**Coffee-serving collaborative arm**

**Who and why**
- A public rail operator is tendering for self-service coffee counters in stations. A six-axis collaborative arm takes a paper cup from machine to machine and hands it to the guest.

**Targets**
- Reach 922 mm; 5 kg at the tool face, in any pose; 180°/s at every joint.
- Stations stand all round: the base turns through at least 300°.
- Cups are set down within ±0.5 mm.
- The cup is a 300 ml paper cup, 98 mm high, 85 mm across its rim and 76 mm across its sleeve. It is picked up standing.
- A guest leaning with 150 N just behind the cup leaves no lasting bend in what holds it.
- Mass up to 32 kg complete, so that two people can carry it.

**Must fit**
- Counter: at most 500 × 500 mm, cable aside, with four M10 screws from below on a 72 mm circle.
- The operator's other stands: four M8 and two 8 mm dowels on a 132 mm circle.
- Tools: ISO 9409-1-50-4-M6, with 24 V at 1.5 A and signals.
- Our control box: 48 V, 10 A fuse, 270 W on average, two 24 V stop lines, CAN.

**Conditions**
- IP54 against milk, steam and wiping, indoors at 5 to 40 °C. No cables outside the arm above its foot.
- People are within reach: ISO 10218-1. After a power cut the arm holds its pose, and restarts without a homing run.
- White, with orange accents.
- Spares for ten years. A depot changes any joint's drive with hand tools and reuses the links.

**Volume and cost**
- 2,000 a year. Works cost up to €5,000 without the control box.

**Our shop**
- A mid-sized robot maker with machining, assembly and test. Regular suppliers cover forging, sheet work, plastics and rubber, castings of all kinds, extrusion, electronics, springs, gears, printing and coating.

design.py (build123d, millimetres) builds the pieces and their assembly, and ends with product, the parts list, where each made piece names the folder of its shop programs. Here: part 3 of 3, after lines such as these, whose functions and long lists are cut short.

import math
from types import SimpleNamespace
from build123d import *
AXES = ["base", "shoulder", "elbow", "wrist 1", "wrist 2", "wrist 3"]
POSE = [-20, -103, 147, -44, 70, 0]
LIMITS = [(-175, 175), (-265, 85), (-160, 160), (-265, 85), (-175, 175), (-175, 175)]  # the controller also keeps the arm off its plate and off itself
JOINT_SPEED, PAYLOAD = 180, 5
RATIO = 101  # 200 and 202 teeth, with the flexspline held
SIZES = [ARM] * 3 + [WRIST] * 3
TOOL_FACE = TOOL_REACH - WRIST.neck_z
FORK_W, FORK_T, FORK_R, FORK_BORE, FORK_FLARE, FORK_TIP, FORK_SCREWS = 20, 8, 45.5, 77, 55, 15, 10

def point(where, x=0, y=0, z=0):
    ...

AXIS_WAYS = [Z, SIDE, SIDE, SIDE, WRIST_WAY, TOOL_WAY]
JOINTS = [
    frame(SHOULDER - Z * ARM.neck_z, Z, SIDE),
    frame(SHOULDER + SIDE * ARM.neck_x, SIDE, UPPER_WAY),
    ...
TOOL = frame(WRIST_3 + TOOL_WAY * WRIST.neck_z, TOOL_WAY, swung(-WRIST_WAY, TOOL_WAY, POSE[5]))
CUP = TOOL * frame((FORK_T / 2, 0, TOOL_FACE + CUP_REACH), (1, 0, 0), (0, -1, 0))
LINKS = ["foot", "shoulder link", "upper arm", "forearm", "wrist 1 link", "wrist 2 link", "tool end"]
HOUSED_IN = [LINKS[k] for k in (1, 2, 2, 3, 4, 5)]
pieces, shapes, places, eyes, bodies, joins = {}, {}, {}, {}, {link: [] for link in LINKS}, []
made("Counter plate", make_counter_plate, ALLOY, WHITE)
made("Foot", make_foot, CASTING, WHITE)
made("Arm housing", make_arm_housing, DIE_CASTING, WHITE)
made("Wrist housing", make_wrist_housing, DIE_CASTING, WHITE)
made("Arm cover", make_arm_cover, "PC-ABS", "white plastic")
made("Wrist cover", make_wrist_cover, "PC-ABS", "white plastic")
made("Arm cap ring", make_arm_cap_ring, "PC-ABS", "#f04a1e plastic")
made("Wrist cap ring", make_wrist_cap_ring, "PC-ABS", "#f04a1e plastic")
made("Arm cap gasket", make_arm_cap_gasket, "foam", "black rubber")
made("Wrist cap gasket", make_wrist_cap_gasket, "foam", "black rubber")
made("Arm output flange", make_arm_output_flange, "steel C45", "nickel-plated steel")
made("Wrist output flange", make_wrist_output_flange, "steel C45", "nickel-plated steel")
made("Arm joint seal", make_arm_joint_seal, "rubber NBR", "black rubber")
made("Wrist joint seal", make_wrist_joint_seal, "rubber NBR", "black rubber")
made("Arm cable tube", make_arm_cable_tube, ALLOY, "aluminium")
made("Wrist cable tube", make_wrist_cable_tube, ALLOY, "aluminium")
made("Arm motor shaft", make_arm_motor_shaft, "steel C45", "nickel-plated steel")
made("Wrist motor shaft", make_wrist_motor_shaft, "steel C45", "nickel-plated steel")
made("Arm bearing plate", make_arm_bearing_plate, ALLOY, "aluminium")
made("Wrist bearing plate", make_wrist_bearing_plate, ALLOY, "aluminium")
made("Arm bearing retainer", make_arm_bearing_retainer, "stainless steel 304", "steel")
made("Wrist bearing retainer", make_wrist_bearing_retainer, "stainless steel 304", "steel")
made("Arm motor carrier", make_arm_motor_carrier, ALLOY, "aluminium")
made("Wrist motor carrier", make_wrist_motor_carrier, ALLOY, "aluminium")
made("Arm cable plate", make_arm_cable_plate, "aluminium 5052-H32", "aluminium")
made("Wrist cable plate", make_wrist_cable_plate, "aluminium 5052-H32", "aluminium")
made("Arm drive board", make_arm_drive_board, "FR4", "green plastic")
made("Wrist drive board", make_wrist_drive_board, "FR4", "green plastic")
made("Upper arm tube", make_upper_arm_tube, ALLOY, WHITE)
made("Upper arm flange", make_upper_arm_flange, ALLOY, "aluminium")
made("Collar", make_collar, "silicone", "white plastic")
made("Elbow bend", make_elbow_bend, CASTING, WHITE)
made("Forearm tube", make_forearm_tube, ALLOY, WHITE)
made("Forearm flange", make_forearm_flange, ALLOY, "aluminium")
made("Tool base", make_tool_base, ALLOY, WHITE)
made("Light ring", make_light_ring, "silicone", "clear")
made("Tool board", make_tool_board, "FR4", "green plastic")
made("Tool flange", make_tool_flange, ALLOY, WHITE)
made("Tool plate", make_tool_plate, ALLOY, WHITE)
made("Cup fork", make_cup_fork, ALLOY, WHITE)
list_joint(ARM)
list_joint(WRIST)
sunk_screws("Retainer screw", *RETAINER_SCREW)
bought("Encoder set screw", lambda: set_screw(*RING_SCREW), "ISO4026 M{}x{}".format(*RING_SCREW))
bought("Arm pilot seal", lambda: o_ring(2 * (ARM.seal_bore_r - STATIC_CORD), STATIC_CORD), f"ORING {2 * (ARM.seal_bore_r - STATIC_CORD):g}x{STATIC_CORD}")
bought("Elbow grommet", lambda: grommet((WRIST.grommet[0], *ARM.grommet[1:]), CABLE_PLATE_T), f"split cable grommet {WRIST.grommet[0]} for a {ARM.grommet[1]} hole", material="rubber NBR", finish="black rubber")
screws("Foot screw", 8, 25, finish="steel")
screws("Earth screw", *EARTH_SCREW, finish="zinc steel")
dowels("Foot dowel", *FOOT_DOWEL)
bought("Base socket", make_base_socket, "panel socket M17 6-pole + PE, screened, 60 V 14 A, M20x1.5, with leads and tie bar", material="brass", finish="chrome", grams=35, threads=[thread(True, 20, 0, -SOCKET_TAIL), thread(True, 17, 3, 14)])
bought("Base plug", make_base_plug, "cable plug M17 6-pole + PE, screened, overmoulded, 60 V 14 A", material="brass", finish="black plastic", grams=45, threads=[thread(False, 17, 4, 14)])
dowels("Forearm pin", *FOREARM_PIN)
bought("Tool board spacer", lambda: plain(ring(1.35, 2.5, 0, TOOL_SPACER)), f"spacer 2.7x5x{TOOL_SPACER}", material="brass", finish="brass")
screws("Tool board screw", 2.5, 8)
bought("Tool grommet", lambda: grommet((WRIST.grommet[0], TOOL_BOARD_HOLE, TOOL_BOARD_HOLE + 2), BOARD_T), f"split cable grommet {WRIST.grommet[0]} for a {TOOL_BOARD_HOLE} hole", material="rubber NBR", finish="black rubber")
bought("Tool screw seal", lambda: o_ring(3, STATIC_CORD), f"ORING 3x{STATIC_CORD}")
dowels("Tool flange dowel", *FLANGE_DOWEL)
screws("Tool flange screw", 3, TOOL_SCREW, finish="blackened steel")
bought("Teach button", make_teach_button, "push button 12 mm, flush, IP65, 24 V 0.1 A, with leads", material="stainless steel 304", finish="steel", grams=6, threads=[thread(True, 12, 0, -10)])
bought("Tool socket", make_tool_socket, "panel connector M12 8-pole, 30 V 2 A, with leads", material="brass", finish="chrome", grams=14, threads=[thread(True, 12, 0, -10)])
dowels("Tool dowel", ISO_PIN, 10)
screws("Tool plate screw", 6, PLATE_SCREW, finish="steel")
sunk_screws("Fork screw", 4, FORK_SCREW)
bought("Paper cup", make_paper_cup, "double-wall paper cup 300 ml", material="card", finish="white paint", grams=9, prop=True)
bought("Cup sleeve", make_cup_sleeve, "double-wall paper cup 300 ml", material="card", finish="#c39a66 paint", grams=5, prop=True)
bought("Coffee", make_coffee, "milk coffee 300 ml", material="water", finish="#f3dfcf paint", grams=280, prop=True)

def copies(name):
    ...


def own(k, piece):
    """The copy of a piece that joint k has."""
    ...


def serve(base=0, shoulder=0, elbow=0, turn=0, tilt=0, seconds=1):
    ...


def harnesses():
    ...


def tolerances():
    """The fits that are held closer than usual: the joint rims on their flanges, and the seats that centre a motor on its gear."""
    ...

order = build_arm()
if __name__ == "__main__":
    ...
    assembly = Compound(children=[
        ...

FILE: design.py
        *copies("Forearm tube"),  # Forearm tube
        *copies("Forearm flange"),  # Forearm flange
        *copies("Tool base"),  # Tool base
        *copies("Light ring"),  # Light ring
        *copies("Tool board"),  # Tool board
        *copies("Tool flange"),  # Tool flange
        *copies("Tool plate"),  # Tool plate
        *copies("Cup fork"),  # Cup fork
        *copies("Arm circular spline"),  # Arm circular spline
        *copies("Arm flexspline"),  # Arm flexspline
        *copies("Arm wave generator"),  # Arm wave generator
        *copies("Arm cam key"),  # Arm cam key
        *copies("Arm output bearing inner"),  # Arm output bearing inner
        *copies("Arm output bearing outer"),  # Arm output bearing outer
        *copies("Arm stator"),  # Arm stator
        *copies("Arm rotor"),  # Arm rotor
        *copies("Arm motor bearing inner"),  # Arm motor bearing inner
        *copies("Arm motor bearing outer"),  # Arm motor bearing outer
        *copies("Arm wave washer"),  # Arm wave washer
        *copies("Arm snap ring"),  # Arm snap ring
        *copies("Arm brake"),  # Arm brake
        *copies("Arm brake disc"),  # Arm brake disc
        *copies("Arm encoder reader"),  # Arm encoder reader
        *copies("Arm motor encoder ring"),  # Arm motor encoder ring
        *copies("Arm output encoder ring"),  # Arm output encoder ring
        *copies("Arm inner shaft seal"),  # Arm inner shaft seal
        *copies("Arm outer shaft seal"),  # Arm outer shaft seal
        *copies("Arm tube bearing inner"),  # Arm tube bearing inner
        *copies("Arm tube bearing outer"),  # Arm tube bearing outer
        *copies("Arm spline O-ring"),  # Arm spline O-ring
        *copies("Arm brim O-ring"),  # Arm brim O-ring
        *copies("Arm plate O-ring"),  # Arm plate O-ring
        *copies("Arm pilot seal"),  # Arm pilot seal
        *copies("Arm grommet"),  # Arm grommet
        *copies("Arm board post"),  # Arm board post
        *copies("Arm plate post"),  # Arm plate post
        *copies("Arm face screw"),  # Arm face screw
        *copies("Arm drive screw"),  # Arm drive screw
        *copies("Arm spline screw"),  # Arm spline screw
        *copies("Arm housing screw"),  # Arm housing screw
        *copies("Arm brake screw"),  # Arm brake screw
        *copies("Arm board screw"),  # Arm board screw
        *copies("Arm cap screw"),  # Arm cap screw
        *copies("Arm face dowel"),  # Arm face dowel
        *copies("Arm carrier dowel"),  # Arm carrier dowel
        *copies("Wrist circular spline"),  # Wrist circular spline
        *copies("Wrist flexspline"),  # Wrist flexspline
        *copies("Wrist wave generator"),  # Wrist wave generator
        *copies("Wrist cam key"),  # Wrist cam key
        *copies("Wrist output bearing inner"),  # Wrist output bearing inner
        *copies("Wrist output bearing outer"),  # Wrist output bearing outer
        *copies("Wrist stator"),  # Wrist stator
        *copies("Wrist rotor"),  # Wrist rotor
        *copies("Wrist motor bearing inner"),  # Wrist motor bearing inner
        *copies("Wrist motor bearing outer"),  # Wrist motor bearing outer
        *copies("Wrist wave washer"),  # Wrist wave washer
        *copies("Wrist snap ring"),  # Wrist snap ring
        *copies("Wrist brake"),  # Wrist brake
        *copies("Wrist brake disc"),  # Wrist brake disc
        *copies("Wrist encoder reader"),  # Wrist encoder reader
        *copies("Wrist motor encoder ring"),  # Wrist motor encoder ring
        *copies("Wrist output encoder ring"),  # Wrist output encoder ring
        *copies("Wrist inner shaft seal"),  # Wrist inner shaft seal
        *copies("Wrist outer shaft seal"),  # Wrist outer shaft seal
        *copies("Wrist tube bearing inner"),  # Wrist tube bearing inner
        *copies("Wrist tube bearing outer"),  # Wrist tube bearing outer
        *copies("Wrist spline O-ring"),  # Wrist spline O-ring
        *copies("Wrist brim O-ring"),  # Wrist brim O-ring
        *copies("Wrist plate O-ring"),  # Wrist plate O-ring
        *copies("Wrist grommet"),  # Wrist grommet
        *copies("Wrist board post"),  # Wrist board post
        *copies("Wrist plate post"),  # Wrist plate post
        *copies("Wrist face screw"),  # Wrist face screw
        *copies("Wrist drive screw"),  # Wrist drive screw
        *copies("Wrist spline screw"),  # Wrist spline screw
        *copies("Wrist housing screw"),  # Wrist housing screw
        *copies("Wrist brake screw"),  # Wrist brake screw
        *copies("Wrist board screw"),  # Wrist board screw
        *copies("Wrist cap screw"),  # Wrist cap screw
        *copies("Wrist face dowel"),  # Wrist face dowel
        *copies("Wrist carrier dowel"),  # Wrist carrier dowel
        *copies("Retainer screw"),  # Retainer screw
        *copies("Encoder set screw"),  # Encoder set screw
        *copies("Elbow grommet"),  # Elbow grommet
        *copies("Foot screw"),  # Foot screw
        *copies("Earth screw"),  # Earth screw
        *copies("Foot dowel"),  # Foot dowel
        *copies("Base socket"),  # Base socket
        *copies("Base plug"),  # Base plug
        *copies("Forearm pin"),  # Forearm pin
        *copies("Tool board spacer"),  # Tool board spacer
        *copies("Tool board screw"),  # Tool board screw
        *copies("Tool grommet"),  # Tool grommet
        *copies("Tool screw seal"),  # Tool screw seal
        *copies("Tool flange dowel"),  # Tool flange dowel
        *copies("Tool flange screw"),  # Tool flange screw
        *copies("Teach button"),  # Teach button
        *copies("Tool socket"),  # Tool socket
        *copies("Tool dowel"),  # Tool dowel
        *copies("Tool plate screw"),  # Tool plate screw
        *copies("Fork screw"),  # Fork screw
        *copies("Paper cup"),  # Paper cup
        *copies("Cup sleeve"),  # Cup sleeve
        *copies("Coffee"),  # Coffee
    ])

    product = {
        "name": "Coffee-serving collaborative arm",
        "yearly": 2000,
        "pieces": pieces,
        "bodies": bodies,
        "joins": joins,
        "joints": [
            *[{"name": AXES[k], "type": "hinge", "on": LINKS[k], "moves": LINKS[k + 1], "at": point(JOINTS[k]), "axis": list(AXIS_WAYS[k]),
               "range": [limit - POSE[k] for limit in LIMITS[k]]} for k in range(6)],
            *[{"name": f"{AXES[k]} motor", "type": "hinge", "on": HOUSED_IN[k], "moves": f"{AXES[k]} rotor", "at": point(JOINTS[k], z=SIZES[k].stator_z), "axis": list(AXIS_WAYS[k])} for k in range(6)],
        ],
        "couples": [{"follows": f"{AXES[k]} motor", "drive": AXES[k], "ratio": RATIO if HOUSED_IN[k] == LINKS[k] else -RATIO,
                     "between": [own(k, "wave generator"), own(k, "circular spline")], "unit": True} for k in range(6)],
        "drives": [{"joint": AXES[k], "by": [own(k, "stator"), own(k, "rotor")], "rated": s.rated, "peak": s.peak, "speed": JOINT_SPEED, "brake": True} for k, s in enumerate(SIZES)],
        "tools": [{"on": "Tool flange-1", "at": point(TOOL, z=TOOL_FACE), "payload_kg": PAYLOAD}],
        "harnesses": harnesses(),
        "tolerances": tolerances(),
        "order": order,
        "show": [
            serve(base=105, shoulder=25, elbow=-30, turn=15, tilt=20, seconds=1.5),  # tilted under the coffee machine's spout
            serve(base=10, shoulder=0, elbow=-35, turn=40),
            serve(base=-85, shoulder=30, elbow=-25, turn=5),
            serve(base=-15, shoulder=40, elbow=-75, turn=-15, seconds=1.5),  # to the guest
            serve(seconds=1.5),
        ],
        "stands": False,
        "mounted": ["Counter plate-1"],
        "carries": [{"on": ["Tool flange-1"], "newtons": 9.81 * PAYLOAD}],
        "spec": {"grams": 27600,  # 22 kg of arm, with plate and fork
                 "volts": 48, "watts": 270, "ip": 54, "mates": [["Tool flange-1", "PCD 50"], ["Foot-1", "PCD 132"]],
                 "loads": [{"on": "Cup fork-1", "newtons": 150, "way": [0, 0, -1], "at": point(CUP, 0, FORK_R)}]},  # a hand leaning on the fork
    }
